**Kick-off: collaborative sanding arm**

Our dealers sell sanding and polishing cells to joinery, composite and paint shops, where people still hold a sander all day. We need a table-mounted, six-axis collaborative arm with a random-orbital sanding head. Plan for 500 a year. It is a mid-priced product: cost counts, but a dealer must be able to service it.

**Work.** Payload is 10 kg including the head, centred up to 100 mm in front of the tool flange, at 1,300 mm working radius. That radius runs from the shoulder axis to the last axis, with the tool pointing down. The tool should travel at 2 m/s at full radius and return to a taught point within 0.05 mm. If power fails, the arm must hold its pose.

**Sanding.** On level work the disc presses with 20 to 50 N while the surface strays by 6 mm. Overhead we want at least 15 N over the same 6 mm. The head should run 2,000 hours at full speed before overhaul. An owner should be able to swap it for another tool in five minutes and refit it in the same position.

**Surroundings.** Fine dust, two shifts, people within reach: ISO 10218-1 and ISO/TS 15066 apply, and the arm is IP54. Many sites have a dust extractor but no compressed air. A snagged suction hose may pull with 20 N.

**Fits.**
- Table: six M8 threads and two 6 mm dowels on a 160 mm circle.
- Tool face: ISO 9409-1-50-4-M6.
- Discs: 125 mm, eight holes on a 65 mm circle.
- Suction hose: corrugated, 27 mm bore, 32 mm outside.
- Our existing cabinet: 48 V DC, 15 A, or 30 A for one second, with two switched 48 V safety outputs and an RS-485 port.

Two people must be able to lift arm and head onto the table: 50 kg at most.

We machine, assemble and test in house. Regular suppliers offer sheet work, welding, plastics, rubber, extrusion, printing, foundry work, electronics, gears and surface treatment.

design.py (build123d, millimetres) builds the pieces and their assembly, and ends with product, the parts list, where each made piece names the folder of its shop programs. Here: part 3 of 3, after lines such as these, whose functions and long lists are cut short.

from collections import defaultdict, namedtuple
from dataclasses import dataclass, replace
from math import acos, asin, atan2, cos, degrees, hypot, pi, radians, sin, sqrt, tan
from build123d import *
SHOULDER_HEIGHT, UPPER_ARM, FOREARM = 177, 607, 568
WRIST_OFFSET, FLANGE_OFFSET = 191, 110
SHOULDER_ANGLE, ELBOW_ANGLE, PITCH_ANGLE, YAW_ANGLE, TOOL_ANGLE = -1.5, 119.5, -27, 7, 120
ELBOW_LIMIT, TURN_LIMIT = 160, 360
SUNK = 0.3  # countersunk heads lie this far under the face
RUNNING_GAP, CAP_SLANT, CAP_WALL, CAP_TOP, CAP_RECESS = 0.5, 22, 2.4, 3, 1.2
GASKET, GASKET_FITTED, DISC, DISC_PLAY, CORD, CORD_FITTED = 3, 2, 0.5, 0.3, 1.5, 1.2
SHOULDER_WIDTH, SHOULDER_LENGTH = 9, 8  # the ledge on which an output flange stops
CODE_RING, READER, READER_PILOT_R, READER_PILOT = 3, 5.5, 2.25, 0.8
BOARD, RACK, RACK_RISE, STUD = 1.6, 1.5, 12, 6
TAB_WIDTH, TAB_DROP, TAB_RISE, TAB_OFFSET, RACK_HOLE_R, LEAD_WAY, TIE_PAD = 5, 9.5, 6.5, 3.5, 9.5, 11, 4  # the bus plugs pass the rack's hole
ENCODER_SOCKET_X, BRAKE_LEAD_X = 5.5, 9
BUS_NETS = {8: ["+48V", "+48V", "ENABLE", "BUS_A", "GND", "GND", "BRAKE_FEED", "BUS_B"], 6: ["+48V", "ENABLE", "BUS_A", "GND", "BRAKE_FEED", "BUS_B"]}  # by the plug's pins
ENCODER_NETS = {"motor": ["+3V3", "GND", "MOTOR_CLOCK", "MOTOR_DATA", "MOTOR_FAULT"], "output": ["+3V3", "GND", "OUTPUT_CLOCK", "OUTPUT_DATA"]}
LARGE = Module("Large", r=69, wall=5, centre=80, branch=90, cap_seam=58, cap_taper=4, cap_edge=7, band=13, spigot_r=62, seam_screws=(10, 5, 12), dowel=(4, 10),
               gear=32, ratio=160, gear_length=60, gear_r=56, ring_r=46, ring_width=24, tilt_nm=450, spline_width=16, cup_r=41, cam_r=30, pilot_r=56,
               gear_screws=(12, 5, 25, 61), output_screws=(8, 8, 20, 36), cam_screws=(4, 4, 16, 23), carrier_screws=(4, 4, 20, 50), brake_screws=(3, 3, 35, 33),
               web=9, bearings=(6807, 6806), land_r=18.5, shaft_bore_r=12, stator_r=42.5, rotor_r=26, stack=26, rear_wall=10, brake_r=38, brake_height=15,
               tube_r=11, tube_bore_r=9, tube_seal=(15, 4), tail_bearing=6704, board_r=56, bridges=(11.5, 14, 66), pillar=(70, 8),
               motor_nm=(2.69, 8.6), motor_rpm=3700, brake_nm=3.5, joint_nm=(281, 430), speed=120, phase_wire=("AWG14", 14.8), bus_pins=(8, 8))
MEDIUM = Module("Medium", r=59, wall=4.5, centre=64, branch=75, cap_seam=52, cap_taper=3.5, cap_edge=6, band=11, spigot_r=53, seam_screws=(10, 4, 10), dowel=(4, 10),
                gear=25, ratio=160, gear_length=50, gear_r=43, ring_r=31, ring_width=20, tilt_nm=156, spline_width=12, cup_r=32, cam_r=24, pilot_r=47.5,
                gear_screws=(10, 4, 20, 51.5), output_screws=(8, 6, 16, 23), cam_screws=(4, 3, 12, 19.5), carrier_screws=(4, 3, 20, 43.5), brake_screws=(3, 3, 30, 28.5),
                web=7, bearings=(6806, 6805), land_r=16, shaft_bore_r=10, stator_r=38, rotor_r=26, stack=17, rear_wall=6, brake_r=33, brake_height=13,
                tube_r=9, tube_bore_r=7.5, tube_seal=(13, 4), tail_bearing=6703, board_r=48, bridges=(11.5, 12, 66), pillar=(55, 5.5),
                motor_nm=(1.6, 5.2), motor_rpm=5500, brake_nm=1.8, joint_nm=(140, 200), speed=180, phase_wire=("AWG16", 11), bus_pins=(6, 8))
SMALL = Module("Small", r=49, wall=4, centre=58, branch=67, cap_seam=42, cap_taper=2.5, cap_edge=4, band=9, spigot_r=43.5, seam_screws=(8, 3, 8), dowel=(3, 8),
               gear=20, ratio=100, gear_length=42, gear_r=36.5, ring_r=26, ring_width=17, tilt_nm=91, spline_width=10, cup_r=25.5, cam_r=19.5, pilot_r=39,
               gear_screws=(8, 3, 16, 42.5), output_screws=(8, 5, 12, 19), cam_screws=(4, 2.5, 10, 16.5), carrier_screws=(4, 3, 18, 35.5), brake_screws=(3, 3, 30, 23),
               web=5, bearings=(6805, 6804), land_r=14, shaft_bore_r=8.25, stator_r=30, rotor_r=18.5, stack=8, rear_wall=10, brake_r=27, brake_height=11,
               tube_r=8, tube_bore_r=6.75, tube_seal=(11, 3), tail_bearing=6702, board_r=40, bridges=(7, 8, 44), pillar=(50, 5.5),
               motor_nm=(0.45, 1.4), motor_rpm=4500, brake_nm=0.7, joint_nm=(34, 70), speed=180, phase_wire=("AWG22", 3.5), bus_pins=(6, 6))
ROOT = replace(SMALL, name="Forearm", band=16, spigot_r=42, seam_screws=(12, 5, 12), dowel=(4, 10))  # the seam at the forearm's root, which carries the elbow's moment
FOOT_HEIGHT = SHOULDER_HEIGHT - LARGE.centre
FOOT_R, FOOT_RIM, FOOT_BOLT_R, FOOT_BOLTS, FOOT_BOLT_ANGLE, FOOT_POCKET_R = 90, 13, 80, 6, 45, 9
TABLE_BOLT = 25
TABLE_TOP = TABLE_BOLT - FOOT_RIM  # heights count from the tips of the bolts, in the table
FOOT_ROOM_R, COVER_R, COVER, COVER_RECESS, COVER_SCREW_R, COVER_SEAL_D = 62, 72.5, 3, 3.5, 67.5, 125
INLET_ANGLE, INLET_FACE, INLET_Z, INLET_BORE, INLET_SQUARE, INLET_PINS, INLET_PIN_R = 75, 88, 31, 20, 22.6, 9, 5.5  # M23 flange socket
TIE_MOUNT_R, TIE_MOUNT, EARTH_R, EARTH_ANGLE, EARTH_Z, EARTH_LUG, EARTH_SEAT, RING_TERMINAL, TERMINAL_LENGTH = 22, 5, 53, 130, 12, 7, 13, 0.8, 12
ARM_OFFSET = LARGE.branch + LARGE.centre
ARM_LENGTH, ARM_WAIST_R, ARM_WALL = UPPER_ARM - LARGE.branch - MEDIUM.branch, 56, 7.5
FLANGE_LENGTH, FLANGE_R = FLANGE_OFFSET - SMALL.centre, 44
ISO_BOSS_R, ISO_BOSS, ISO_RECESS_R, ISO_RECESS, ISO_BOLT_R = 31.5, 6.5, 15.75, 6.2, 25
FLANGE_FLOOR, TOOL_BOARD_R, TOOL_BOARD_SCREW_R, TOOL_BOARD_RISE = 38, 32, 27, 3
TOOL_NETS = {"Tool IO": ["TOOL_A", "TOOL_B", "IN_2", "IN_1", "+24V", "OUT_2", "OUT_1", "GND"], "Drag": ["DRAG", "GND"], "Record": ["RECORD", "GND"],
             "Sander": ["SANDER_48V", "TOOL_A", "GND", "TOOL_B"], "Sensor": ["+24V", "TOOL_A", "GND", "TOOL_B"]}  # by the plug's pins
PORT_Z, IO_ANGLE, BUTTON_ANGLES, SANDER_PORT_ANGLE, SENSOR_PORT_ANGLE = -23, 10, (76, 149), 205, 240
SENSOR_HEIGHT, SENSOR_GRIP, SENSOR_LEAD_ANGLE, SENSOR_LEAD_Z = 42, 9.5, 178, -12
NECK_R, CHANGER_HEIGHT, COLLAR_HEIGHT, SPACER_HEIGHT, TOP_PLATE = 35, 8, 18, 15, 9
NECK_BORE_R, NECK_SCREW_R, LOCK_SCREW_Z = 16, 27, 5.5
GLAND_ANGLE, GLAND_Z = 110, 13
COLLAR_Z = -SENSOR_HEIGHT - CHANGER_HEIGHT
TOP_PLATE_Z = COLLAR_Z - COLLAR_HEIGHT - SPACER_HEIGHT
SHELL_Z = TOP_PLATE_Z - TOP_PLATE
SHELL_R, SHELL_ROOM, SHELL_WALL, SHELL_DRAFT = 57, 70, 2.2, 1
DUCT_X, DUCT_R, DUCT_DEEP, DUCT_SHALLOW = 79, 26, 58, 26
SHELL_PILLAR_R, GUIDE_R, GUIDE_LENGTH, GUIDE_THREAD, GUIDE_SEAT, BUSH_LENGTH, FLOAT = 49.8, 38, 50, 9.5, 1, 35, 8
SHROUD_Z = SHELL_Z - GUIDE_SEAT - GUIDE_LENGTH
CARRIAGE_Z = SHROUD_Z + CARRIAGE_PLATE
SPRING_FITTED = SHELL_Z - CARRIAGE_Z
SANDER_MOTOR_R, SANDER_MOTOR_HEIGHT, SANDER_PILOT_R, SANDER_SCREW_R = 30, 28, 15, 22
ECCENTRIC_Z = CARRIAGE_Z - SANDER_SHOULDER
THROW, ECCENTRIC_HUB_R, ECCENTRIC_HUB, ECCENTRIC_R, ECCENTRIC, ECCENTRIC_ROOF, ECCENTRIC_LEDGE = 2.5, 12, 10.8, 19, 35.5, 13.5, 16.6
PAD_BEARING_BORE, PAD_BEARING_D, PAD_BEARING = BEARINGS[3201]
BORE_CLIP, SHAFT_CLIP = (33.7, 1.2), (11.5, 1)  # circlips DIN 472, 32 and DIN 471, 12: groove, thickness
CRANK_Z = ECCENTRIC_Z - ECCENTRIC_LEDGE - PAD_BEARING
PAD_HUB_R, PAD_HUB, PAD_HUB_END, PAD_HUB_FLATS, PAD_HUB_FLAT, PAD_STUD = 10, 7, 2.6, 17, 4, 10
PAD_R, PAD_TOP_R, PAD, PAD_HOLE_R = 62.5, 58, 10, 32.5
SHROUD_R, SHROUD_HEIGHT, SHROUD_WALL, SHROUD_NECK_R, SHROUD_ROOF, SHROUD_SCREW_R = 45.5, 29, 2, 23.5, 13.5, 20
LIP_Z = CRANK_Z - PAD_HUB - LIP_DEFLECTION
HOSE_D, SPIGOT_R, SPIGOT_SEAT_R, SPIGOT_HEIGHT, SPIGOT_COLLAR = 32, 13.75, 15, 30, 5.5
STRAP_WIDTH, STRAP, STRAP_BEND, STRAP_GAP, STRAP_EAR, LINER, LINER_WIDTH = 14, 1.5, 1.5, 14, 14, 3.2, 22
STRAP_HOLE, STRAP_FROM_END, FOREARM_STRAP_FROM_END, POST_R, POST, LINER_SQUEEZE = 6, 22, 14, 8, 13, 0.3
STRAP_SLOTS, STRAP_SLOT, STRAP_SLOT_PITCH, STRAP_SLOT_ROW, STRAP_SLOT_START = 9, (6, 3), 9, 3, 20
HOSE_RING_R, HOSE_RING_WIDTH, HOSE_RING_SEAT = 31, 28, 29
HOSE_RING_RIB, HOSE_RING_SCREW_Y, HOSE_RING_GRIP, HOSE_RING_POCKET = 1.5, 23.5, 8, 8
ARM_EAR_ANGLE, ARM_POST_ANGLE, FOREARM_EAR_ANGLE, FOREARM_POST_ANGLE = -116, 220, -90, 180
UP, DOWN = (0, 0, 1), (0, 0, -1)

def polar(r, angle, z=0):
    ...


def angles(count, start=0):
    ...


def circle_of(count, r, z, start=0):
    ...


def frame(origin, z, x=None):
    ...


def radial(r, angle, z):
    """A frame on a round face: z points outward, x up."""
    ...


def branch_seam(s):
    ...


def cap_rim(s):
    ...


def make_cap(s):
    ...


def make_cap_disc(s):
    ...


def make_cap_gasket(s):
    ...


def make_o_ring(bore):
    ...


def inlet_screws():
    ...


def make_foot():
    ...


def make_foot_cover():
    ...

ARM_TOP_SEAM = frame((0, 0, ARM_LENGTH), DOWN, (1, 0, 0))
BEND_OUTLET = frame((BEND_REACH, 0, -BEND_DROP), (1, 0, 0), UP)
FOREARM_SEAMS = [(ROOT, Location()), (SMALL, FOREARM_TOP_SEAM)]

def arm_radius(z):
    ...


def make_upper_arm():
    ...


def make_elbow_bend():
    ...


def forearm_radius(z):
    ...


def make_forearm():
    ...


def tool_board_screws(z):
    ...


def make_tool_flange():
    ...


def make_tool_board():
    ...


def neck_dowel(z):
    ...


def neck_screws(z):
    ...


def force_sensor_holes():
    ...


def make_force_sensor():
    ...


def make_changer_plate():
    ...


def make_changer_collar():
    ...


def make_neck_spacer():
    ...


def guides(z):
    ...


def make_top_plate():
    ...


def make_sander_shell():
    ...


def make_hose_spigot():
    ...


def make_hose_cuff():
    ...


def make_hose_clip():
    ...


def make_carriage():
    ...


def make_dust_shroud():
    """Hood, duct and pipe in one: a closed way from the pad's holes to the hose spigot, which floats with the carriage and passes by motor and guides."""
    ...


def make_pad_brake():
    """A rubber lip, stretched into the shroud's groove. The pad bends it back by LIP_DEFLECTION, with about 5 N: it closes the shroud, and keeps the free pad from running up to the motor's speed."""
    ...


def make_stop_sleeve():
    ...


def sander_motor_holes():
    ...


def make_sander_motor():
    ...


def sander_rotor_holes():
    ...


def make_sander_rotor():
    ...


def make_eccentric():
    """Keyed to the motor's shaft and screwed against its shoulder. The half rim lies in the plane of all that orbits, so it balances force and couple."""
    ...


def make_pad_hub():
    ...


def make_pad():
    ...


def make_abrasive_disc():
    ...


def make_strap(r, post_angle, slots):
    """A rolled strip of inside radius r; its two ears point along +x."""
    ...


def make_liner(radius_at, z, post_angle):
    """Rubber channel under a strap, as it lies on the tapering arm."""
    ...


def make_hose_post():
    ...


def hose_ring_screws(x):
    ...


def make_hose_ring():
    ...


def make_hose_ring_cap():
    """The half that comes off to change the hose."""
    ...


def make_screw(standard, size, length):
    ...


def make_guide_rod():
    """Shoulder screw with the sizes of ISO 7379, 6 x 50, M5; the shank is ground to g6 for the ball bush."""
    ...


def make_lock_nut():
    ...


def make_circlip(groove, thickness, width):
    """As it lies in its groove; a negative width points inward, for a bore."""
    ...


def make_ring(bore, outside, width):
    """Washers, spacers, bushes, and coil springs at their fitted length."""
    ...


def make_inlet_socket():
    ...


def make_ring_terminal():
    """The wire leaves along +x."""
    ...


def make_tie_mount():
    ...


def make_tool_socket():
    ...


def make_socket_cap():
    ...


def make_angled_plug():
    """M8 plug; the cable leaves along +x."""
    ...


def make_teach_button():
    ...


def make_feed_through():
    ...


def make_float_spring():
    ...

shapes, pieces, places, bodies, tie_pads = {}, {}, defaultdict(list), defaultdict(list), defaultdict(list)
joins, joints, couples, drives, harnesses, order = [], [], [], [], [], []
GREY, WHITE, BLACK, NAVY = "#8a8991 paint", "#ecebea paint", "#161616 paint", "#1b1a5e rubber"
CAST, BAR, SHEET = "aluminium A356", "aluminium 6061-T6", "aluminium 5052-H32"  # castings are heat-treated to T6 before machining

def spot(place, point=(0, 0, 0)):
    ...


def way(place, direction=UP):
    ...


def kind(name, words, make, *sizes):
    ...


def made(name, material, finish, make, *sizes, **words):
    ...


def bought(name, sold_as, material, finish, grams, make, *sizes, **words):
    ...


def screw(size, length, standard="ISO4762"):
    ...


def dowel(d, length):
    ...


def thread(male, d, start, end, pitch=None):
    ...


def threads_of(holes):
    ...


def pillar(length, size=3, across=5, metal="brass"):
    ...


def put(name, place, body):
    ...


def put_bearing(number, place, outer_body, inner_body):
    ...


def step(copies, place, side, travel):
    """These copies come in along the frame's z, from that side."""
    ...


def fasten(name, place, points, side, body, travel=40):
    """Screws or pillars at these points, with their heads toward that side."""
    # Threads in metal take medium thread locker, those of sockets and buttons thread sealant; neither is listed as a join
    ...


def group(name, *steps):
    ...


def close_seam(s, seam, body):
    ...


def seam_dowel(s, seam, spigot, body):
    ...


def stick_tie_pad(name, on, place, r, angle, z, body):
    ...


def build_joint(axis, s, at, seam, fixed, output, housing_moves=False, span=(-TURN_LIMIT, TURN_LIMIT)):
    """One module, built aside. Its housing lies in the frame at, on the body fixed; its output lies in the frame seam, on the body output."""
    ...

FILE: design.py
def close_cap(joint):
    s, at, body = joint.size, joint.at, joint.body
    between = at * Pos((s.slant.origin - cap_rim(s).origin) / 2) * Location(cap_rim(s))
    gasket = put(made(f"{s.name} cap gasket", "foam", "#a4a4a6 rubber", make_cap_gasket, s), between * Pos(0, 0, -GASKET_FITTED / 2), body)  # closed-cell EPDM
    cap = put(made(f"{s.name} cap", "PC-ABS", "#b9b9b6 plastic" if s is SMALL else "#e9e7e7 plastic", make_cap, s), at, body)
    cover = put(made(f"{s.name} cap disc", "PC", "#c9c8c8 plastic", make_cap_disc, s), at * Pos(0, 0, s.top - CAP_RECESS), body)
    joins.extend([[cover, cap, "glue"], [gasket, joint.housing, "glue"]])
    order.extend([step(gasket, at, 1, 80), step(cap, at, 1, 80), fasten(screw(3, 8, "ISO7380"), at, circle_of(4, s.pillar_r, s.boss_z + CAP_WALL, 45), 1, body, 15), step(cover, at, 1, 10)])


def build_foot():
    origin, inlet, floor = TABLE, TABLE * radial(INLET_FACE, INLET_ANGLE, INLET_Z), COVER_RECESS - COVER
    foot = put(made("Foot", CAST, GREY, make_foot), origin, "base")
    socket = put(bought("Inlet socket", f"M23 hybrid flange socket, {INLET_PINS} pins, 48 V 20 A, with gasket", "brass", "chrome", 60, make_inlet_socket), inlet, "base")
    o_ring = put(kind("Foot O-ring", {"bought": f"ORING {COVER_SEAL_D}x{CORD}"}, make_o_ring, COVER_SEAL_D), origin * Pos(0, 0, COVER_RECESS + CORD_FITTED / 2), "base")
    cover = put(made("Foot cover", SHEET, "aluminium", make_foot_cover), origin * Pos(0, 0, floor), "base")
    mount = put(bought("Tie mount", "self-adhesive cable tie mount 19 x 19", "PA6", "white plastic", 1, make_tie_mount), origin * Rot(0, 0, INLET_ANGLE) * Pos(TIE_MOUNT_R, 0, COVER_RECESS), "base")
    joins.append([mount, cover, "glue"])
    bottom = group("foot cover", {"put": [cover]}, step(mount, origin, 1, 10))
    order.extend([{"put": [foot]}, step(socket, inlet, 1, 20), fasten(screw(3, 8), inlet * Pos(0, 0, 2.5), inlet_screws(), 1, "base"),
                  fasten(bought("Earth terminal", "crimp ring terminal M4, DIN 46234", "copper", "zinc steel", 0.6, make_ring_terminal), EARTH, [(0, 0, 0)], 1, "base", 20),
                  fasten(bought("Earth washer", "contact washer M4, 4.3 x 8", "spring steel", "zinc steel", 0.3, make_ring, 4.3, 8, 0.8), EARTH, [(0, 0, RING_TERMINAL)], 1, "base", 20),
                  fasten(kind("Earth screw", {"bought": "ISO7380 M4x8"}, make_screw, "ISO7380", 4, 8), EARTH, [(0, 0, RING_TERMINAL + 0.8)], 1, "base"),
                  step(o_ring, origin, -1, 10), step(bottom, origin, -1, 20), fasten(screw(3, 8, "ISO10642"), origin, circle_of(4, COVER_SCREW_R, floor + SUNK, 30), -1, "base"),
                  fasten(kind("Table bolt", {"bought": f"ISO4762 M8x{TABLE_BOLT}", "finish": "blackened steel", "hosted": True}, make_screw, "ISO4762", 8, TABLE_BOLT),
                         origin, circle_of(FOOT_BOLTS, FOOT_BOLT_R, FOOT_RIM, FOOT_BOLT_ANGLE), 1, "base", 100)])


def build_tool_flange(at):
    flange = put(made("Tool flange", BAR, "aluminium", make_tool_flange), at, "tool")
    floor = TOOL_BOARD_RISE - FLANGE_FLOOR
    steps = [{"put": [flange]}, fasten(bought("Board spacer", "spacer 3.2 x 6 x 3", "PA6", "white plastic", 0.1, make_ring, 3.2, 6, TOOL_BOARD_RISE), at, tool_board_screws(-FLANGE_FLOOR), 1, "tool"),
             step(put(made("Tool board", "FR4", "black plastic", make_tool_board), at * Pos(0, 0, floor), "tool"), at, 1, 40), fasten(screw(3, 10), at, tool_board_screws(floor + BOARD), 1, "tool")]
    nose = [thread(True, 8, 0, -6, 1), thread(True, 8, 2, 9, 1)]
    io = bought("Tool IO socket", "M8 panel socket, 8 pins, with leads", "brass", "chrome", 6, make_tool_socket, threads=nose)
    port = bought("Tool bus socket", "M8 panel socket, 4 pins, A-coded, 4 A, with leads", "brass", "chrome", 6, make_tool_socket, threads=nose)
    sensor_port = bought("Sensor socket", "M8 panel socket, 5 pins, B-coded, with leads", "brass", "chrome", 6, make_tool_socket, threads=nose)  # neither plug fits the other's socket
    button = bought("Teach button", "sealed push button, M8 x 1, with leads", "stainless steel", "#55565a plastic", 4, make_teach_button, threads=nose[:1])
    for name, a in ((io, IO_ANGLE), (port, SANDER_PORT_ANGLE), (sensor_port, SENSOR_PORT_ANGLE), *((button, a) for a in BUTTON_ANGLES)):
        steps.append(fasten(name, at * radial(FLANGE_R, a, PORT_Z), [(0, 0, 0)], 1, "tool", 15))
    steps.append(fasten(bought("Socket cap", "M8 sealing cap", "brass", "chrome", 4, make_socket_cap, threads=[thread(False, 8, 0, 7, 1)]), at * radial(FLANGE_R + 2, IO_ANGLE, PORT_Z), [(0, 0, 0)], 1, "tool", 15))
    return group("tool flange", *steps)


def plug_place(at, angle):
    """An angled plug on its socket; the cable leaves upward, leaning toward the front."""
    return at * radial(FLANGE_R + 2, angle, PORT_Z) * Rot(0, 0, 45)

def build_head(tool):
    at = tool * Pos(0, 0, -FLANGE_LENGTH)
    down = lambda z: at * Pos(0, 0, z)
    crank, outlet = at * Pos(THROW, 0, CRANK_Z), at * Pos(DUCT_X, 0, TOP_PLATE_Z)
    pin = put(dowel(6, 12), at * Pos(ISO_BOLT_R, 0, ISO_RECESS - 12), "tool")
    sensor = put(bought("Force sensor", "six-axis force and torque sensor, 200 N, 24 V, RS-485, ISO 9409-1-50-4-M6", "aluminium", "aluminium", 520, make_force_sensor, threads=threads_of(force_sensor_holes())), at, "tool")
    changer = put(made("Changer plate", BAR, BLACK, make_changer_plate), down(-SENSOR_HEIGHT), "tool")
    neck_pin = put(dowel(4, 2 * CHANGER_HEIGHT), at * Pos(neck_dowel(COLLAR_Z - CHANGER_HEIGHT / 2)), "tool")
    collar = put(made("Changer collar", BAR, "aluminium", make_changer_collar), down(COLLAR_Z), "tool")
    spacer = put(made("Neck spacer", BAR, "aluminium", make_neck_spacer), down(COLLAR_Z - COLLAR_HEIGHT), "tool")
    plate = put(made("Top plate", BAR, "aluminium", make_top_plate), down(TOP_PLATE_Z), "tool")
    spigot = put(made("Hose spigot", BAR, BLACK, make_hose_spigot), outlet, "tool")
    cuff = put(bought("Hose cuff", "swivel cuff of the suction hose, 27 bore", "rubber EPDM", "black rubber", 9, make_hose_cuff), outlet, "tool")
    clip = put(bought("Hose clip", "snap-grip hose clip, 31 to 34", "PA6", "black plastic", 1, make_hose_clip), outlet * Pos(0, 0, SPIGOT_COLLAR + 2), "tool")
    shell = put(made("Sander shell", "PC-ABS", "#e4e3dc plastic", make_sander_shell), down(SHELL_Z), "tool")
    carriage = put(made("Carriage", BAR, "aluminium", make_carriage), down(CARRIAGE_Z), "carriage")
    motor_name = "flat brushless motor with driver, 48 V 140 W, 10000 rpm, RS-485, IP65"
    motor = put(bought("Sander motor", motor_name, "aluminium", "black paint", 220, make_sander_motor, threads=threads_of(sander_motor_holes())), down(CARRIAGE_Z), "carriage")
    rotor = put(bought("Sander rotor", motor_name, "steel", "steel", 85, make_sander_rotor, threads=threads_of(sander_rotor_holes())), down(CARRIAGE_Z), "spindle")
    shroud = put(made("Dust shroud", "PA12", "black plastic", make_dust_shroud), down(SHROUD_Z), "carriage")
    eccentric = put(made("Eccentric", "steel C45", "blackened steel", make_eccentric), at * Pos(THROW, 0, ECCENTRIC_Z), "spindle")
    hub = put(made("Pad hub", "steel C45", "blackened steel", make_pad_hub), crank, "pad")
    bearing = put_bearing(3201, crank, "spindle", "pad")  # double-row, angular contact
    shaft_clip = put(bought("Shaft circlip", "circlip DIN 471, 12 x 1", "spring steel", "blackened steel", 0.5, make_circlip, *SHAFT_CLIP, 1.8, flexible=True), crank * Pos(0, 0, PAD_BEARING), "pad")
    bore_clip = put(bought("Bore circlip", "circlip DIN 472, 32 x 1.2", "spring steel", "blackened steel", 2.2, make_circlip, *BORE_CLIP, -3.2, flexible=True), crank * Pos(0, 0, -BORE_CLIP[1]), "spindle")
    pad = put(bought("Sanding pad", "backing pad 125 mm, 8 holes, M8 stud", "polyurethane", "#e8604a plastic", 100, make_pad, threads=[thread(True, 8, 0, PAD_STUD)]), crank * Pos(0, 0, -PAD_HUB), "pad")
    paper = put(bought("Abrasive disc", "self-adhesive abrasive disc 125 mm, 8 holes, P180", "paper", "#c4553f paint", 6, make_abrasive_disc), crank * Pos(0, 0, -PAD_HUB - PAD), "pad")
    lip = put(made("Pad brake", "rubber NBR", "black rubber", make_pad_brake), down(LIP_Z), "carriage")
    on_guides = lambda name, z, body: [put(name, at * Pos(p), body) for p in guides(z)]
    bushes = on_guides(bought("Linear bush", "sealed long linear ball bush LM6LUU, for 2.18 Nm of tilt", "bearing steel", "steel", 16, make_ring, 6, 12, BUSH_LENGTH), SHROUD_Z, "carriage")
    sleeves = fasten(made("Stop sleeve", "alloy steel 42CrMo4", "blackened steel", make_stop_sleeve), at, guides(SHELL_Z), -1, "tool", 10)
    coils = on_guides(made("Float spring", "spring steel", "steel", make_float_spring), CARRIAGE_Z, "tool")
    rods = fasten(bought("Guide rod", "precision shoulder screw 6 x 50, M5, shank hardened to 60 HRC and ground to g6", "alloy steel", "steel", 15, make_guide_rod, threads=[thread(True, 5, -GUIDE_LENGTH, -GUIDE_LENGTH - GUIDE_THREAD)]),
                  at, guides(SHROUD_Z), -1, "tool", 100)
    joins.extend([[pin, "Tool flange-1", "press"], [neck_pin, changer, "press"], [spigot, plate, "press"], [bearing[1], hub, "press"], [paper, pad, "glue"], [clip, cuff, "clamp"], [cuff, spigot, "clamp"],
                  *([bush, carriage, "glue"] for bush in bushes), *([stop, plate, "press"] for stop in sleeves["put"])])

    bearing_hub = group("pad hub", {"put": [hub]}, step(bearing, at, 1, 25), step(shaft_clip, at, 1, 10))
    sander = group("sander", {"put": [carriage]}, step(bushes, at, -1, 40), step([motor, rotor], at, 1, 30), fasten(screw(4, 12), at, circle_of(4, SANDER_SCREW_R, SHROUD_Z + 4.5), -1, "carriage", 60))
    head = group("head", {"put": [plate]}, step(spigot, at, 1, 15), sleeves, step(spacer, at, 1, 10), step(collar, at, 1, 10), fasten(screw(5, 30), at, neck_screws(SHELL_Z + 5.2), -1, "tool"),
                 fasten(bought("Feed-through", "potted cable feed-through M6 with bend guard", "PA6", "black plastic", 2, make_feed_through, threads=[thread(True, 6, 0, -6)]),
                        at * radial(NECK_R, GLAND_ANGLE, COLLAR_Z - GLAND_Z), [(0, 0, 0)], 1, "tool", 15),
                 step(coils, at, -1, 35), step(sander, at, -1, 40), rods, step(shroud, at, -1, 70), fasten(screw(3, 8, "ISO7380"), at, circle_of(4, SHROUD_SCREW_R, SHROUD_Z - SHROUD_WALL, 45), -1, "carriage"),
                 step(eccentric, at, -1, 40), fasten(screw(4, 12, "ISO10642"), at, [(0, 0, ECCENTRIC_Z - ECCENTRIC_ROOF + SUNK)], -1, "spindle"), step(bearing_hub, at, -1, 25), step(bore_clip, at, -1, 15),
                 fasten(pillar(SHELL_ROOM), at, circle_of(4, SHELL_PILLAR_R, SHELL_Z, 45), -1, "tool", 100),
                 step(shell, at, -1, 100), fasten(screw(3, 8, "ISO7380"), at, circle_of(4, SHELL_PILLAR_R, SHELL_Z - SHELL_ROOM - SHELL_WALL, 45), -1, "tool"),
                 step(lip, at, -1, 15), step(pad, at, -1, 15), step(paper, at, -1, 10))
    order.extend([step(pin, at, -1, 15), step(sensor, at, -1, 20), fasten(screw(6, 16), at, circle_of(4, ISO_BOLT_R, -SENSOR_GRIP, 45), -1, "tool", 60),
                  step(group("changer", {"put": [changer]}, step(neck_pin, at, -1, 20)), at, -1, 10), fasten(screw(6, 16, "ISO10642"), at, circle_of(4, ISO_BOLT_R, COLLAR_Z + SUNK), -1, "tool"), step(head, at, -1, 20)])
    order.extend(fasten(screw(4, 25, "ISO10642"), at * radial(NECK_R - SUNK, a, COLLAR_Z - LOCK_SCREW_Z), [(0, 0, 0)], 1, "tool", 30) for a in angles(4, 45))
    order.extend([step(cuff, at, 1, 30), step(clip, at, 1, 30), stick_tie_pad("Sensor", sensor, at, FLANGE_R, SENSOR_LEAD_ANGLE - 26, -18, "tool")])
    for name, pins, a in (("Angled plug", "4 pins, A-coded", SANDER_PORT_ANGLE), ("Sensor plug", "5 pins, B-coded", SENSOR_PORT_ANGLE)):
        plug = bought(name, f"M8 angled plug, {pins}", "TPU", "black plastic", 6, make_angled_plug, threads=[thread(False, 8, 0, 7, 1)])
        order.append(fasten(plug, plug_place(tool, a), [(0, 0, 0)], 1, "tool", 15))

    joints.extend([{"name": "float", "type": "slide", "on": "tool", "moves": "carriage", "at": spot(down(CARRIAGE_Z)), "axis": way(at), "range": [0, FLOAT]},
                   {"name": "spindle", "type": "hinge", "on": "carriage", "moves": "spindle", "at": spot(down(CARRIAGE_Z)), "axis": way(at)},
                   {"name": "pad", "type": "hinge", "on": "spindle", "moves": "pad", "at": spot(crank, (0, 0, PAD_BEARING / 2)), "axis": way(at)}])
    drives.append({"joint": "spindle", "by": [motor, rotor], "rated": 0.11, "peak": 0.3, "speed": 60000, "brake": False})
    stops = [{"joint": "float", "at": 0, "between": [bushes[0], rods["put"][0]]}, {"joint": "float", "at": FLOAT, "between": [bushes[0], sleeves["put"][0]]}]
    springs = [{"copy": coil, "from": ["carriage", spot(down(-SPRING_FITTED), p)], "to": ["tool", spot(at, p)]} for coil, p in zip(coils, guides(SHELL_Z))]
    return stops, springs


def build_holder(name, at, radius_at, z, post_angle, body, side, slots=0):
    """A strap with its post and hose ring, slid over the link's nearer end; gives the steps that fit it."""
    r = radius_at(z) + LINER
    post = at * radial(r + STRAP, post_angle, 0)
    ring = at * Rot(0, 0, post_angle) * Pos(r + STRAP + POST + HOSE_RING_SEAT, 0, 0) * Rot(0, 0, 180)
    ears = at * frame((r + STRAP_EAR - STRAP_HOLE, 0, 0), (0, 1, 0), UP)
    liner = put(bought(f"{name} liner", "EPDM clamp lining, 22 wide", "rubber EPDM", "black rubber", round(0.5 * r), make_liner, radius_at, z, post_angle), at, body)
    strap = put(made(f"{name} strap", "stainless steel 304", "stainless steel", make_strap, r, post_angle, slots), at, body)
    low_head = bought("Low head screw M5x25", "ultra low head screw M5 x 25", "stainless steel", "stainless steel", 4, make_screw, "low head", 5, 25, threads=[thread(True, 5, 0, -25)])
    holder = group(f"{strap} holder", {"put": [strap]}, step(put(made("Hose post", BAR, "aluminium", make_hose_post), post, body), post, 1, 10),
                   step(put(made("Hose ring", "acetal (POM)", "black plastic", make_hose_ring), ring, body), post, 1, 10), fasten(low_head, post, [(0, 0, -STRAP - 0.15)], -1, body, 30))
    joins.extend([[strap, liner, "clamp"], [liner, f"{body.capitalize()}-1", "clamp"]])
    return [{"put": [holder], "path": [way(post, (0, 0, 0.7)), way(at, (0, 0, 55 * side))]}, {"put": [liner], "in_place": "threaded"},
            fasten(screw(5, 25), ears, [(0, 0, STRAP_GAP / 2 + STRAP)], 1, body, 26),
            fasten(kind("Lock nut M5", {"bought": "ISO7040 M5"}, make_lock_nut), ears, [(0, 0, -STRAP_GAP / 2 - STRAP)], -1, body, 12)]


def close_hose_ring(ring, body):
    screws = ring * frame((0, 0, 0), (-1, 0, 0), UP)
    order.extend([step(put(made("Hose ring cap", "acetal (POM)", "black plastic", make_hose_ring_cap), ring, body), screws, 1, 20),
                  fasten(screw(4, 20), screws, [(0, y, HOSE_RING_GRIP) for _, y, _ in hose_ring_screws(0)], 1, body)])


# ---- The frames of links and joints
TABLE = Pos(0, 0, TABLE_TOP)
EARTH = TABLE * frame(polar(EARTH_R, EARTH_ANGLE, EARTH_Z), DOWN, polar(1, INLET_ANGLE - 90))
SHOULDER = TABLE * Pos(0, 0, SHOULDER_HEIGHT) * Rot(SHOULDER_ANGLE, 0, 0)
ELBOW = SHOULDER * Pos(0, 0, UPPER_ARM) * Rot(ELBOW_ANGLE, 0, 0)
WRIST = ELBOW * Pos(WRIST_OFFSET, 0, FOREARM) * Rot(PITCH_ANGLE, 0, 0)
HAND = WRIST * Pos(0, 0, SMALL.centre + SMALL.branch) * Rot(0, 0, YAW_ANGLE)
J1 = TABLE * Pos(0, 0, FOOT_HEIGHT)
J2 = SHOULDER * frame((LARGE.branch, 0, 0), (1, 0, 0), UP)
J3 = SHOULDER * frame((ARM_OFFSET - MEDIUM.centre, 0, UPPER_ARM), (1, 0, 0), DOWN)
J4 = ELBOW * frame((WRIST_OFFSET - SMALL.branch, 0, FOREARM), (-1, 0, 0), DOWN)
J5 = WRIST * frame((0, 0, SMALL.centre), DOWN, (-1, 0, 0))
J6 = HAND * frame((0, -SMALL.centre, 0), (0, 1, 0), DOWN)
ARM_FRAME = J2 * branch_seam(LARGE)
BEND_FRAME = ELBOW * frame((ARM_OFFSET - MEDIUM.centre, 0, 0), (1, 0, 0), UP)
FOREARM_FRAME = BEND_FRAME * BEND_OUTLET
TOOL_FRAME = J6 * Rot(0, 0, TOOL_ANGLE)


def build_arm():
    """From the foot outward, seam by seam."""
    def mount(what, s, seam, side, body):
        order.append(step(what, seam, side, 40))
        close_seam(s, seam, body)

    def link(name, finish, make, at, seams, holders):
        copy = put(made(name, CAST, finish, make), at, name.lower())
        pads = [stick_tie_pad(s.name, copy, at * seam, SHOULDER_WIDTH - s.spigot_r, 180 * (way(seam, (1, 0, 0))[0] < 0), -2, name.lower()) for s, seam in seams]
        return group(name.lower() + " tube", {"put": [copy]}, *(seam_dowel(s, at * seam, copy, name.lower()) for s, seam in seams), *pads, *sum(holders, []))

    build_foot()
    j1 = build_joint("J1", LARGE, J1, J1, "shoulder", "base", housing_moves=True)
    mount(j1.group, LARGE, J1, 1, "base")
    j2 = build_joint("J2", LARGE, J2, J1 * branch_seam(LARGE), "upper arm", "shoulder", housing_moves=True)
    mount(j2.group, LARGE, J1 * branch_seam(LARGE), 1, "shoulder")
    holders = [build_holder(name, ARM_FRAME * Pos(0, 0, z) * Rot(0, 0, ARM_EAR_ANGLE), arm_radius, z, ARM_POST_ANGLE, "upper arm", side, STRAP_SLOTS)
               for name, z, side in (("Shoulder", STRAP_FROM_END, -1), ("Elbow", ARM_LENGTH - STRAP_FROM_END, 1))]
    mount(link("Upper arm", GREY, make_upper_arm, ARM_FRAME, [(LARGE, Location()), (MEDIUM, ARM_TOP_SEAM)], holders), LARGE, ARM_FRAME, 1, "upper arm")
    j3 = build_joint("J3", MEDIUM, J3, BEND_FRAME, "upper arm", "forearm", span=(-ELBOW_LIMIT - ELBOW_ANGLE, ELBOW_LIMIT - ELBOW_ANGLE))
    mount(j3.group, MEDIUM, J3 * branch_seam(MEDIUM), -1, "upper arm")
    mount(put(made("Elbow bend", CAST, WHITE, make_elbow_bend), BEND_FRAME, "forearm"), MEDIUM, BEND_FRAME, -1, "forearm")
    z = FOREARM_STRAP_FROM_END
    holders = [build_holder("Forearm", FOREARM_FRAME * seam * Pos(0, 0, z) * Rot(0, 0, FOREARM_EAR_ANGLE), forearm_radius, z, FOREARM_POST_ANGLE, "forearm", -1) for _, seam in FOREARM_SEAMS]
    mount(link("Forearm", WHITE, make_forearm, FOREARM_FRAME, FOREARM_SEAMS, holders), ROOT, FOREARM_FRAME, 1, "forearm")
    j4 = build_joint("J4", SMALL, J4, J5 * branch_seam(SMALL), "forearm", "wrist 1")
    mount(j4.group, SMALL, J4 * branch_seam(SMALL), -1, "forearm")
    j5 = build_joint("J5", SMALL, J5, J6 * branch_seam(SMALL), "wrist 1", "wrist 2")
    mount(j5.group, SMALL, J5 * branch_seam(SMALL), -1, "wrist 1")
    j6 = build_joint("J6", SMALL, J6, TOOL_FRAME, "wrist 2", "tool")
    mount(j6.group, SMALL, J6 * branch_seam(SMALL), -1, "wrist 2")
    mount(build_tool_flange(TOOL_FRAME), SMALL, TOOL_FRAME, -1, "tool")
    modules = [j1, j2, j3, j4, j5, j6]
    for joint in modules:
        close_cap(joint)
    return modules


def build_hose():
    """The suction hose: up through the table, along the four rings with a loop of slack at each joint, and down onto the head."""
    rings = []
    for ring, (body, link) in zip(places["Hose ring"], 2 * [("upper arm", ARM_FRAME)] + 2 * [("forearm", FOREARM_FRAME)]):
        rings.append([body, spot(ring), way(link)])
        close_hose_ring(ring, body)
    slack = lambda body, place, *points: [[body, spot(place, p)] for p in points]
    through = [["base", [-270, 250, 1], list(UP)], *slack("base", TABLE, (-255, 245, 125), (-160, 220, 185), (-30, 175, 120), (80, 140, 70), (135, 120, 140)), *rings[:2],
               *slack("upper arm", TABLE, (125, 90, 835), (85, 0, 875)), rings[2], *slack("forearm", FOREARM_FRAME, (10, 80, 120), (20, 65, 225), (25, 76, 320)), rings[3],
               *slack("tool", TOOL_FRAME, (80, -155, 212), (125, -115, 215), (145, -85, 175), (130, -55, 100), (95, -20, -10)),
               *(["tool", spot(TOOL_FRAME, (DUCT_X, 0, TOP_PLATE_Z - FLANGE_LENGTH + z)), way(TOOL_FRAME, DOWN)] for z in (SPIGOT_HEIGHT + 10, SPIGOT_HEIGHT))]
    for before, point, after in zip(through, through[1:], through[2:]):
        if len(point) == 2:
            point.append(list((Vector(after[1]) - Vector(before[1])).normalized()))
    return {"d": HOSE_D, "finish": "black rubber", "through": through}


# Rails:  48 V, 15 A (30 A for a second) from the cabinet, which holds its 15 A slow fuse and the brake chopper, through the M23 inlet, passed on from board to board
#         on two AWG18 a pole; a 6.3 A fuse on the elbow's board guards the wrist's AWG20. 3.3 V for logic and encoders is made on each drive board;
#         24 V, 1 A for force sensor and tool socket is made on the tool board. Earth goes to a lug in the foot.
#         ENABLE, 48 V, fused 0.5 A in the cabinet, is the only source of each board's 12 V for the gates. BRAKE_FEED, 48 V, fused 2 A, is the only source of the brake coils.
# Bus:    the cabinet ends and biases the arm's RS-485 pair; the tool board ends it too, and ends and biases the tool's pair.
# Joints: motor on the three half bridges at J3 of its drive board, motor encoder at J4, output encoder at J5, brake on the switch at J6.
# Tool:   tool socket at J2 of the tool board, buttons at J3 and J4, sander (48 V, 3 A, on AWG22 behind a 4 A fuse) at J5, force sensor at J6.
# Stop:   on stop button or door switch the drives brake for 0.3 s; then the cabinet's two-channel safety relay opens ENABLE (no torque), BRAKE_FEED (the brakes close,
#         whatever the motors feed back) and the 48 V contactors (the sander stops). The chopper lies on the arm's side of the contactors.
CUT_LENGTHS = {
    "Large motor": [67], "Large brake": [50], "Large motor encoder": [33], "Large output encoder": [32],
    "Medium motor": [56], "Medium brake": [42], "Medium motor encoder": [31], "Medium output encoder": [28],
    "Small motor": [56], "Small brake": [39], "Small motor encoder": [29], "Small output encoder": [26],
    "Tool IO leads": [45], "Drag leads": [45], "Record leads": [45], "Sander leads": [42], "Sensor leads": [45],
    "Sensor cable": [135], "Sander cable": [125, 80], "Sander motor leads": [72],
    "Inlet to J1": [61, 280, 34, 70], "J1 to J2": [38, 290, 34], "J2 to J3": [38, 127, 460, 106, 38], "J3 to J4": [33, 280, 430, 110, 38],
    "J4 to J5": [32, 220, 38], "J5 to J6": [32, 220, 38], "J6 to tool": [33, 146],
}
COLOURS = {"+48V": "red", "WRIST_48V>+48V": "red", "SANDER_48V": "red", "+24V": "orange", "+3V3": "red", "GND": "black", "U": "red", "V": "blue", "W": "black",
           "ENABLE": "yellow", "BRAKE_FEED": "brown", "BRAKE": "black", "BUS_B": "green", "TOOL_B": "green"}
BUS_WIRE, BUNDLE_R = {8: "AWG18", 6: "AWG20"}, {8: 3.3, 6: 2.3}
CONTACT_AMPS = {8: 8.5, 6: 7}  # of Micro-Fit 3.0 contacts on those wires


def harness(name, after, ends, runs, holds=(), cut_as=None, **conductors):
    """Each ... in the runs takes the next of this harness's cut lengths."""
    lengths = iter(CUT_LENGTHS.get(cut_as or name, ()))
    cut = lambda run: {**run, "via": cut(run["via"])} if isinstance(run, dict) else [next(lengths, 0) if item is ... else item for item in run]
    harnesses.append({"name": name, "after": after, "ends": ends, "holds": dict(holds), "runs": [cut(run) for run in runs], **conductors})


def end_on(copy, by, place, point, out, row, **words):
    return {"on": copy, "by": by, "at": spot(place, point), "out": way(place, out), "row": way(place, row), **words}


def wires(nets, size, amps, signal_size=None):
    """Pin to pin from the end a to the end b; with a signal size, only supply and return carry the amps."""
    heavy = lambda net: not signal_size or net == "GND" or net.endswith("V")
    return [[net, f"a.{pin}", f"b.{pin}", f"{size if heavy(net) else signal_size} {COLOURS.get(net, 'white')}", amps if heavy(net) else 0.06] for pin, net in enumerate(nets, 1)]


def wire_joint(joint):
    """The leads of motor, brake and encoders are on the drive before its board is, and pass round the board's edge to its upper side."""
    s, at = joint.size, joint.at

    def lead(name, unit, ref, points, *conductors):
        harness(f"{joint.axis} {name}", joint.cartridge, {"a": unit, "b": {"board": joint.board, "ref": ref, "after": joint.board}}, [["a", ..., *(spot(at, p) for p in points), "b"]],
                cut_as=f"{s.name} {name}", wires=wires(*conductors))

    size, amps = s.phase_wire
    edge, beyond = -s.board_flat - 0.11 * s.r, s.board_r + 2.5
    lead("motor", end_on(joint.stator, "lead", at, (-s.lead_r, 0, s.rear_wall_z - 1), UP, (0, -1, 0)), "J3",
         [(-s.lead_r, 0, s.brake_z), (edge, 0, s.board_z - 7)], "UVW", f"{size} silicone", amps)
    lead("brake", end_on(joint.brake, "lead", at, (BRAKE_LEAD_X, -sqrt(s.brake_r**2 - BRAKE_LEAD_X**2), s.brake_z + 4), (0, -1, 0), (1, 0, 0)), "J6",
         [(BRAKE_LEAD_X, -beyond, s.heat_z)], ["BRAKE_FEED", "BRAKE"], "AWG26 silicone", 0.2)
    for reader, (name, nets), ref, side, z in zip(joint.readers, ENCODER_NETS.items(), ("J4", "J5"), (1, -1), (0, READER)):
        x = side * ENCODER_SOCKET_X
        lead(f"{name} encoder", end_on(reader, f"JST SH {len(nets)}", at, (x, s.brake_r, s.encoder_z + z + 3), (0, 1, 0), (-1, 0, 0)), ref, [(x, beyond, s.heat_z), (x, beyond, s.board_z)], nets, "AWG30 PTFE", 0.05)


def bus_port(joint, branch, count, **when):
    """A bus plug on a drive board, its tie on the rack, and the points on to the module's seam: out through the branch, or down the cable tube."""
    s, at = joint.size, joint.at
    r, top = BUNDLE_R[count], s.ceiling - 3
    if branch:
        x = s.board_flat + r
        tie, arch, onward = (x, 0, s.rack_z - TAB_DROP / 2 - 1), ((x + s.bus_socket_x) / 2, 0, top), [(x + 1, 0, s.centre + 14), (s.branch - s.web - 1, 0, s.centre)]
    else:
        tie, arch, onward = (0, r - TAB_OFFSET, s.rack_z + RACK + TAB_RISE / 2 + 0.5), (0, s.bus_socket_y / 2, top), [(0, 0, s.board_z - 10), (0, 0, s.centre), (0, 0, -s.web)]
    end = {"board": joint.board, "ref": "J2" if branch else "J1", "keyed": "bus sockets of one size carry the same nets", "amps": CONTACT_AMPS[count], **when}
    return end, {"tie": joint.rack, "at": spot(at, tie), "along": way(at), **when}, spot(at, arch), [spot(at, p) for p in onward]


def tie_on(pad, r, along=(1, 0, 0), **when):
    copy, at = pad
    return {"tie": copy, "at": spot(at, (0, 0, TIE_PAD + r)), "along": way(at, along), **when}


def bus(count, amps, supply="+48V"):
    """The conductors of one stretch of the bus: supply and return, the two safety lines, and RS-485 as a twisted pair."""
    nets = [supply, *BUS_NETS[count][1:]]
    light = {"ENABLE": 0.1, "BRAKE_FEED": 1.2}
    singles = [[*wire[:4], light.get(wire[0], wire[4])] for wire in wires(nets, f"{BUS_WIRE[count]} silicone", amps / nets.count("GND"), "AWG26 silicone") if not wire[0].startswith("BUS")]
    pair = [[net, str(pin), str(pin), COLOURS.get(net, "white"), 0.06] for pin, net in enumerate(nets, 1) if net.startswith("BUS")]
    return {"wires": singles, "cables": [{"kind": "2x0.05 twisted pair, PTFE, 120 ohm, robot cable", "d": 1.2, "from": "a", "to": "b", "cores": pair}]}


def wire_bus(modules):
    """Two supply wires and two returns run up to the elbow, one of each goes on to J6, and two thinner ones of each to the tool."""
    j1, j2, j3, j4, j5, j6 = modules
    foot = TABLE * Rot(0, 0, INLET_ANGLE)
    plug, tie, arch, down = bus_port(j1, False, 8, after=j1.group)
    cups = {str(pin): spot(TABLE * radial(INLET_FACE, INLET_ANGLE, INLET_Z), p) for pin, p in enumerate(circle_of(INLET_PINS, INLET_PIN_R, -14), 1)}
    ends = {"a": end_on("Inlet socket-1", "solder", foot, (INLET_FACE - 14, 0, INLET_Z), (-1, 0, 0), (0, 1, 0), pins=cups), "b": plug,
            "earth": end_on("Earth screw-1", "ring M4", EARTH, (TERMINAL_LENGTH, 0, 2), (1, 0, 0), UP, drawn="Earth terminal-1")}
    saddle = {"tie": "Tie mount-1", "at": spot(foot, (TIE_MOUNT_R, 0, COVER_RECESS + TIE_MOUNT + BUNDLE_R[8])), "along": way(foot, (1, 0, 0)), "after": "@foot cover"}
    conductors = bus(8, 15)
    conductors["wires"].append(["PE", f"a.{INLET_PINS}", "earth.1", "AWG16 silicone green-yellow"])
    harness("Inlet to J1", "Earth screw-1", ends, [["a", ..., "saddle", ..., spot(foot, (0, 0, 40)), *down[::-1], "tie", ..., arch, "b"], ["a", ..., "earth"]], {"saddle": saddle, "tie": tie}, **conductors)

    for near, near_branch, far, far_branch, link, count, *load in ((j1, True, j2, False, None, 8, 14), (j2, True, j3, True, "Upper arm-1", 8, 11), (j3, False, j4, True, "Forearm-1", 6, 6, "WRIST_48V>+48V"),
                                                                    (j4, False, j5, True, None, 6, 5.5), (j5, False, j6, True, None, 6, 5)):
        (a, tie_a, arch_a, out), (b, tie_b, arch_b, back) = bus_port(near, near_branch, count, after=far.group), bus_port(far, far_branch, count, after=far.group)
        start, finish, holds = ["a", ..., arch_a, "tie a", ..., *out[:-1]], [..., *back[-2::-1], "tie b", ..., arch_b, "b"], {"tie a": tie_a, "tie b": tie_b}
        if link:
            holds.update(zip(("pad a", "pad b"), (tie_on(pad, BUNDLE_R[count] + 0.4) for pad in tie_pads[link])))
            runs = [[*start, *([] if near_branch else [out[-1], spot(BEND_FRAME, (25, 0, -45))]), "pad a"], {"via": ["pad a", ..., "pad b"], "cover": "braid"}, ["pad b", *finish]]
        else:
            runs = [[*start, out[-1], *finish[1:]]]
        harness(f"{near.axis} to {far.axis}", tie_pads[link][-1][0] if link else far.group, {"a": a, "b": b}, runs, holds, **bus(count, *load))

    plug, tie, arch, down = bus_port(j6, False, 6, after="@tool flange")
    fine = wires(BUS_NETS[6], "AWG24 silicone", 1.8, "AWG28 silicone")
    conductors = {"wires": [wire for wire in fine if wire[0].startswith("BUS")] + 2 * [wire for wire in fine if wire[0] in ("+48V", "GND")]}
    harness("J6 to tool", "Tool board-1", {"a": plug, "b": {"board": "Tool board-1", "ref": "J1", "amps": CONTACT_AMPS[6]}}, [{"via": ["a", ..., arch, "tie", ..., *down, "b"], "cover": "twisted"}], {"tie": tie}, **conductors)


def wire_tool():
    at, head = TOOL_FRAME, TOOL_FRAME * Pos(0, 0, -FLANGE_LENGTH)
    units = (("Tool IO socket-1", IO_ANGLE, "AWG30 PTFE", 0.9), ("Teach button-1", BUTTON_ANGLES[0], "AWG30 PTFE", 0.01), ("Teach button-2", BUTTON_ANGLES[1], "AWG30 PTFE", 0.01),
             ("Tool bus socket-1", SANDER_PORT_ANGLE, "AWG22 PTFE", 3), ("Sensor socket-1", SENSOR_PORT_ANGLE, "AWG30 PTFE", 0.1))
    for k, ((name, nets), (unit, angle, size, amps)) in enumerate(zip(TOOL_NETS.items(), units), 2):
        ends = {"a": end_on(unit, "lead", at * radial(FLANGE_R, angle, PORT_Z), (0, 0, -6), DOWN, (0, -1, 0)), "b": {"board": "Tool board-1", "ref": f"J{k}", "fitted_in_place": True, "keyed": "by the length of its leads"}}
        loop = [spot(at, polar(r, angle + turn, z)) for r, turn, z in ((29, 22, -20), (21, 24, -15))]  # long enough to fit the housing above the flange's rim
        harness(f"{name} leads", unit, ends, [["a", ..., *loop, "b"]], wires=wires(nets, size, amps, size))

    def outer_cable(name, socket, plug, pins, angle, unit, run, nets, amps, mm2, **holds):
        cores = [[net, str(pin), str(pin), colour, amps if pin % 2 else 0.06] for pin, (net, colour) in enumerate(zip(nets, ("brown", "white", "blue", "black")), 1)]
        ends = {"a": end_on(socket, f"M8 {pins}", plug_place(at, angle), (13, 0, 13.5), (1, 0, 0), (0, 1, 0), drawn=plug), "b": unit}
        harness(name, plug, ends, [["a", ..., *(spot(at, polar(*p)) if isinstance(p, tuple) else p for p in run), "b"]], holds,
                cables=[{"kind": f"4x{mm2} black PUR cable", "d": 4, "from": "a", "to": "b", "cores": cores}])

    gland = head * radial(NECK_R, GLAND_ANGLE, COLLAR_Z - GLAND_Z)
    outer_cable("Sander cable", "Tool bus socket-1", "Angled plug-1", 4, SANDER_PORT_ANGLE, end_on("Feed-through-1", "mould", gland, (0, 0, 16), UP, (1, 0, 0)),
                [(58, 176, 2), (76, 165, -28), (60, 160, -52), "tie", ..., (66, 120, -96)], TOOL_NETS["Sander"], 3, 0.34, tie=tie_on(tie_pads["Force sensor-1"][0], 2, (-0.8, 0.6, 0)))
    outer_cable("Sensor cable", "Sensor socket-1", "Sensor plug-1", 5, SENSOR_PORT_ANGLE, end_on("Force sensor-1", "mould", head * radial(FLANGE_R + 8, SENSOR_LEAD_ANGLE, SENSOR_LEAD_Z), (0, 0, 0), UP, (1, 0, 0)),
                [(62, 212, 2), (78, 195, -16), (78, 183, -45)], TOOL_NETS["Sensor"], 0.1, 0.25)
    motor = head * Rot(0, 0, GLAND_ANGLE)
    ends = {"a": end_on("Sander motor-1", "Nano-Fit 2x2", motor, (-4, 0, CARRIAGE_Z + SANDER_MOTOR_HEIGHT), UP, (0, 1, 0), fitted_in_place=True, after="@sander"),
            "b": end_on("Feed-through-1", "mould", gland, (0, 0, -6), DOWN, (0, 1, 0))}
    harness("Sander motor leads", "Feed-through-1", ends, [["a", ..., spot(motor, (-8, 0, TOP_PLATE_Z + 8)), spot(gland, (0, 0, NECK_BORE_R - NECK_R - 4)), "b"]], wires=wires(TOOL_NETS["Sander"], "AWG22 silicone", 3, "AWG26 silicone"))


def lay_wires(modules):
    for joint in modules:
        wire_joint(joint)
    wire_bus(modules)
    wire_tool()


# ================================================================ At work
def pose_over(x, y, z, pressed=0):
    """The joints' angles that hold the pad level at that point, with the carriage pressed in so far."""
    out = sqrt(x**2 + y**2 - WRIST_OFFSET**2)
    reach, rise = out - SMALL.centre - SMALL.branch, z - pressed + FLANGE_OFFSET - CRANK_Z + PAD_HUB + PAD - SHOULDER.position.Z
    elbow = acos((reach**2 + rise**2 - UPPER_ARM**2 - FOREARM**2) / (2 * UPPER_ARM * FOREARM))
    shoulder = atan2(reach, rise) - atan2(FOREARM * sin(elbow), UPPER_ARM + FOREARM * cos(elbow))
    turn = degrees(atan2(x, -y) - atan2(WRIST_OFFSET, out))
    pose = {"J1": turn, "J2": degrees(shoulder) - SHOULDER_ANGLE, "J3": degrees(elbow) - ELBOW_ANGLE, "J4": degrees(shoulder + elbow) + PITCH_ANGLE - 90, "J5": YAW_ANGLE, "J6": -turn}
    return {**{joint: round(angle, 1) for joint, angle in pose.items()}, "float": pressed}


def sanding_pass():
    lane = range(300, -151, -90)
    moves = [(pose_over(lane[0], -680, 40), 0.9), (pose_over(lane[0], -680, 3, 6), 0.4)]
    moves += [(pose_over(x, y, 3, 6), 0.27) for y, row in ((-680, lane[1:]), (-760, lane[::-1])) for x in row]
    lifted = pose_over(lane[0], -760, 200)
    moves += [(lifted, 0.5), ({**lifted, "J5": -55, "J6": 20}, 0.6), (dict.fromkeys(lifted, 0), 0.8)]
    return [{"move": {**pose, "spindle": 1080 * k, "pad": 90 * k}, "seconds": seconds, "steady": seconds < 0.3} for k, (pose, seconds) in enumerate(moves, 1)]


if __name__ == "__main__":
    modules = build_arm()
    stops, springs = build_head(TOOL_FRAME)
    hose = build_hose()
    lay_wires(modules)

    def copies(name):
        return [place * shapes[name] for place in places[name]]

    assembly = Compound(children=[
        *copies("Foot"),  # Foot
        *copies("Inlet socket"),  # Inlet socket

        *copies("Foot O-ring"),  # Foot O-ring
        *copies("Foot cover"),  # Foot cover
        *copies("Tie mount"),  # Tie mount
        *copies("Cap screw M3x8"),  # Cap screw M3x8
        *copies("Earth terminal"),  # Earth terminal
        *copies("Earth washer"),  # Earth washer
        *copies("Earth screw"),  # Earth screw
        *copies("Countersunk screw M3x8"),  # Countersunk screw M3x8
        *copies("Table bolt"),  # Table bolt
        *copies("Large housing"),  # Large housing
        *copies("Large circular spline"),  # Large circular spline
        *copies("Large crossed roller outer ring"),  # Large crossed roller outer ring
        *copies("Large crossed roller inner ring"),  # Large crossed roller inner ring
        *copies("Large flexspline"),  # Large flexspline
        *copies("Large wave generator"),  # Large wave generator
        *copies("Large wave generator bearing"),  # Large wave generator bearing
        *copies("Large O-ring"),  # Large O-ring
        *copies("Large front plate"),  # Large front plate
        *copies("Large shaft seal"),  # Large shaft seal
        *copies("Bearing 6807 outer ring"),  # Bearing 6807 outer ring
        *copies("Bearing 6807 inner ring"),  # Bearing 6807 inner ring
        *copies("Bearing 6806 outer ring"),  # Bearing 6806 outer ring
        *copies("Bearing 6806 inner ring"),  # Bearing 6806 inner ring
        *copies("Large wave spring"),  # Large wave spring
        *copies("Large motor carrier"),  # Large motor carrier
        *copies("Large stator"),  # Large stator
        *copies("Large motor shaft"),  # Large motor shaft
        *copies("Large rotor"),  # Large rotor
        *copies("Large cable tube"),  # Large cable tube
        *copies("Large tube seal"),  # Large tube seal
        *copies("Large brake"),  # Large brake
        *copies("Large brake hub"),  # Large brake hub
        *copies("Large motor encoder ring"),  # Large motor encoder ring
        *copies("Large output encoder ring"),  # Large output encoder ring
        *copies("Large motor encoder reader"),  # Large motor encoder reader
        *copies("Large output encoder reader"),  # Large output encoder reader
        *copies("Large heat plate"),  # Large heat plate
        *copies("Bearing 6704 outer ring"),  # Bearing 6704 outer ring
        *copies("Bearing 6704 inner ring"),  # Bearing 6704 inner ring
        *copies("Large thermal pad"),  # Large thermal pad
        *copies("Large wiper seal"),  # Large wiper seal
        *copies("Large output flange"),  # Large output flange
        *copies("Large drive board"),  # Large drive board
        *copies("Large wire rack"),  # Large wire rack
        *copies("Grommet strip"),  # Grommet strip
        *copies("Cap screw M4x16"),  # Cap screw M4x16
        *copies("Cap screw M4x20"),  # Cap screw M4x20
        *copies("Set screw M2x4"),  # Set screw M2x4
        *copies("Cap screw M3x35"),  # Cap screw M3x35
        *copies("Pillar M4x70"),  # Pillar M4x70
        *copies("Cap screw M5x25"),  # Cap screw M5x25
        *copies("Cap screw M8x20"),  # Cap screw M8x20
        *copies("Dowel 4x10"),  # Dowel 4x10
        *copies("Button screw M4x8"),  # Button screw M4x8
        *copies("Washer M3"),  # Washer M3
        *copies("Pillar M3x12"),  # Pillar M3x12
        *copies("Countersunk screw M5x12"),  # Countersunk screw M5x12
        *copies("Large support ring"),  # Large support ring
        *copies("Large seam band"),  # Large seam band
        *copies("Shoulder liner"),  # Shoulder liner
        *copies("Shoulder strap"),  # Shoulder strap
        *copies("Low head screw M5x25"),  # Low head screw M5x25
        *copies("Hose post"),  # Hose post
        *copies("Hose ring"),  # Hose ring
        *copies("Lock nut M5"),  # Lock nut M5
        *copies("Elbow liner"),  # Elbow liner
        *copies("Elbow strap"),  # Elbow strap
        *copies("Upper arm"),  # Upper arm
        *copies("Large tie pad"),  # Large tie pad
        *copies("Medium tie pad"),  # Medium tie pad
        *copies("Medium housing"),  # Medium housing
        *copies("Medium circular spline"),  # Medium circular spline
        *copies("Medium crossed roller outer ring"),  # Medium crossed roller outer ring
        *copies("Medium crossed roller inner ring"),  # Medium crossed roller inner ring
        *copies("Medium flexspline"),  # Medium flexspline
        *copies("Medium wave generator"),  # Medium wave generator
        *copies("Medium wave generator bearing"),  # Medium wave generator bearing
        *copies("Medium O-ring"),  # Medium O-ring
        *copies("Medium front plate"),  # Medium front plate
        *copies("Medium shaft seal"),  # Medium shaft seal
        *copies("Bearing 6805 outer ring"),  # Bearing 6805 outer ring
        *copies("Bearing 6805 inner ring"),  # Bearing 6805 inner ring
        *copies("Medium wave spring"),  # Medium wave spring
        *copies("Medium motor carrier"),  # Medium motor carrier
        *copies("Medium stator"),  # Medium stator
        *copies("Medium motor shaft"),  # Medium motor shaft
        *copies("Medium rotor"),  # Medium rotor
        *copies("Medium cable tube"),  # Medium cable tube
        *copies("Medium tube seal"),  # Medium tube seal
        *copies("Medium brake"),  # Medium brake
        *copies("Medium brake hub"),  # Medium brake hub
        *copies("Medium motor encoder ring"),  # Medium motor encoder ring
        *copies("Medium output encoder ring"),  # Medium output encoder ring
        *copies("Medium motor encoder reader"),  # Medium motor encoder reader
        *copies("Medium output encoder reader"),  # Medium output encoder reader
        *copies("Medium heat plate"),  # Medium heat plate
        *copies("Bearing 6703 outer ring"),  # Bearing 6703 outer ring
        *copies("Bearing 6703 inner ring"),  # Bearing 6703 inner ring
        *copies("Medium thermal pad"),  # Medium thermal pad
        *copies("Medium wiper seal"),  # Medium wiper seal
        *copies("Medium output flange"),  # Medium output flange
        *copies("Medium drive board"),  # Medium drive board
        *copies("Medium wire rack"),  # Medium wire rack
        *copies("Cap screw M3x12"),  # Cap screw M3x12
        *copies("Cap screw M3x20"),  # Cap screw M3x20
        *copies("Cap screw M3x30"),  # Cap screw M3x30
        *copies("Pillar M3x55"),  # Pillar M3x55
        *copies("Cap screw M6x16"),  # Cap screw M6x16
        *copies("Button screw M3x8"),  # Button screw M3x8
        *copies("Countersunk screw M4x10"),  # Countersunk screw M4x10
        *copies("Medium support ring"),  # Medium support ring
        *copies("Medium seam band"),  # Medium seam band
        *copies("Elbow bend"),  # Elbow bend
        *copies("Forearm liner"),  # Forearm liner
        *copies("Forearm strap"),  # Forearm strap
        *copies("Forearm"),  # Forearm
        *copies("Forearm tie pad"),  # Forearm tie pad
        *copies("Small tie pad"),  # Small tie pad
        *copies("Dowel 3x8"),  # Dowel 3x8
        *copies("Forearm support ring"),  # Forearm support ring
        *copies("Forearm seam band"),  # Forearm seam band
        *copies("Small housing"),  # Small housing
        *copies("Small circular spline"),  # Small circular spline
        *copies("Small crossed roller outer ring"),  # Small crossed roller outer ring
        *copies("Small crossed roller inner ring"),  # Small crossed roller inner ring
        *copies("Small flexspline"),  # Small flexspline
        *copies("Small wave generator"),  # Small wave generator
        *copies("Small wave generator bearing"),  # Small wave generator bearing
        *copies("Small O-ring"),  # Small O-ring
        *copies("Small front plate"),  # Small front plate
        *copies("Small shaft seal"),  # Small shaft seal
        *copies("Bearing 6804 outer ring"),  # Bearing 6804 outer ring
        *copies("Bearing 6804 inner ring"),  # Bearing 6804 inner ring
        *copies("Small wave spring"),  # Small wave spring
        *copies("Small motor carrier"),  # Small motor carrier
        *copies("Small stator"),  # Small stator
        *copies("Small motor shaft"),  # Small motor shaft
        *copies("Small rotor"),  # Small rotor
        *copies("Small cable tube"),  # Small cable tube
        *copies("Small tube seal"),  # Small tube seal
        *copies("Small brake"),  # Small brake
        *copies("Small brake hub"),  # Small brake hub
        *copies("Small motor encoder ring"),  # Small motor encoder ring
        *copies("Small output encoder ring"),  # Small output encoder ring
        *copies("Small motor encoder reader"),  # Small motor encoder reader
        *copies("Small output encoder reader"),  # Small output encoder reader
        *copies("Small heat plate"),  # Small heat plate
        *copies("Bearing 6702 outer ring"),  # Bearing 6702 outer ring
        *copies("Bearing 6702 inner ring"),  # Bearing 6702 inner ring
        *copies("Small thermal pad"),  # Small thermal pad
        *copies("Small wiper seal"),  # Small wiper seal
        *copies("Small output flange"),  # Small output flange
        *copies("Small drive board"),  # Small drive board
        *copies("Small wire rack"),  # Small wire rack
        *copies("Cap screw M2.5x10"),  # Cap screw M2.5x10
        *copies("Cap screw M3x18"),  # Cap screw M3x18
        *copies("Pillar M3x50"),  # Pillar M3x50
        *copies("Cap screw M3x16"),  # Cap screw M3x16
        *copies("Cap screw M5x12"),  # Cap screw M5x12
        *copies("Small support ring"),  # Small support ring
        *copies("Small seam band"),  # Small seam band
        *copies("Tool flange"),  # Tool flange
        *copies("Board spacer"),  # Board spacer
        *copies("Tool board"),  # Tool board
        *copies("Cap screw M3x10"),  # Cap screw M3x10
        *copies("Tool IO socket"),  # Tool IO socket
        *copies("Tool bus socket"),  # Tool bus socket
        *copies("Sensor socket"),  # Sensor socket
        *copies("Teach button"),  # Teach button
        *copies("Socket cap"),  # Socket cap
        *copies("Large cap gasket"),  # Large cap gasket
        *copies("Large cap"),  # Large cap
        *copies("Large cap disc"),  # Large cap disc
        *copies("Medium cap gasket"),  # Medium cap gasket
        *copies("Medium cap"),  # Medium cap
        *copies("Medium cap disc"),  # Medium cap disc
        *copies("Small cap gasket"),  # Small cap gasket
        *copies("Small cap"),  # Small cap
        *copies("Small cap disc"),  # Small cap disc
        *copies("Dowel 6x12"),  # Dowel 6x12
        *copies("Force sensor"),  # Force sensor
        *copies("Changer plate"),  # Changer plate
        *copies("Dowel 4x16"),  # Dowel 4x16
        *copies("Changer collar"),  # Changer collar
        *copies("Neck spacer"),  # Neck spacer
        *copies("Top plate"),  # Top plate
        *copies("Hose spigot"),  # Hose spigot
        *copies("Hose cuff"),  # Hose cuff
        *copies("Hose clip"),  # Hose clip
        *copies("Sander shell"),  # Sander shell
        *copies("Carriage"),  # Carriage
        *copies("Sander motor"),  # Sander motor
        *copies("Sander rotor"),  # Sander rotor
        *copies("Dust shroud"),  # Dust shroud
        *copies("Eccentric"),  # Eccentric
        *copies("Pad hub"),  # Pad hub
        *copies("Bearing 3201 outer ring"),  # Bearing 3201 outer ring
        *copies("Bearing 3201 inner ring"),  # Bearing 3201 inner ring
        *copies("Shaft circlip"),  # Shaft circlip
        *copies("Bore circlip"),  # Bore circlip
        *copies("Sanding pad"),  # Sanding pad
        *copies("Abrasive disc"),  # Abrasive disc
        *copies("Pad brake"),  # Pad brake
        *copies("Linear bush"),  # Linear bush
        *copies("Stop sleeve"),  # Stop sleeve
        *copies("Float spring"),  # Float spring
        *copies("Guide rod"),  # Guide rod
        *copies("Cap screw M4x12"),  # Cap screw M4x12
        *copies("Cap screw M5x30"),  # Cap screw M5x30
        *copies("Feed-through"),  # Feed-through
        *copies("Countersunk screw M4x12"),  # Countersunk screw M4x12
        *copies("Pillar M3x70"),  # Pillar M3x70
        *copies("Countersunk screw M6x16"),  # Countersunk screw M6x16
        *copies("Countersunk screw M4x25"),  # Countersunk screw M4x25
        *copies("Sensor tie pad"),  # Sensor tie pad
        *copies("Angled plug"),  # Angled plug
        *copies("Sensor plug"),  # Sensor plug
        *copies("Hose ring cap"),  # Hose ring cap
    ])

    product = {
        "name": "Collaborative sanding arm",
        "yearly": 500,
        "pieces": pieces,
        "bodies": bodies,
        "joins": joins,
        "joints": joints,
        "couples": couples,
        "drives": drives,
        "stops": stops,
        "springs": springs,
        "bends": [["Pad brake-1", "Sanding pad-1"]],
        "tools": [{"on": "Tool flange-1", "at": spot(TOOL_FRAME, (0, 0, -FLANGE_LENGTH)), "payload_kg": 10}],
        "harnesses": harnesses,
        "cables": [hose],
        "order": order,
        "show": sanding_pass(),
        "stands": False,
        "mounted": ["Foot-1"],
        "part_of": "sanding cell with its table, controller and dust extractor",
        "spec": {"grams": 42800,  # 40 kg arm, and an estimate for head and holders
                 "volts": 48, "watts": 720, "ip": 54, "mates": [["Tool flange-1", "PCD 50"], ["Foot-1", f"PCD {2 * FOOT_BOLT_R}"]],
                 "loads": [{"on": "Tool flange-1", "newtons": 100, "way": list(DOWN)}, {"on": "Sanding pad-1", "newtons": 50, "way": way(TOOL_FRAME)}]},
    }
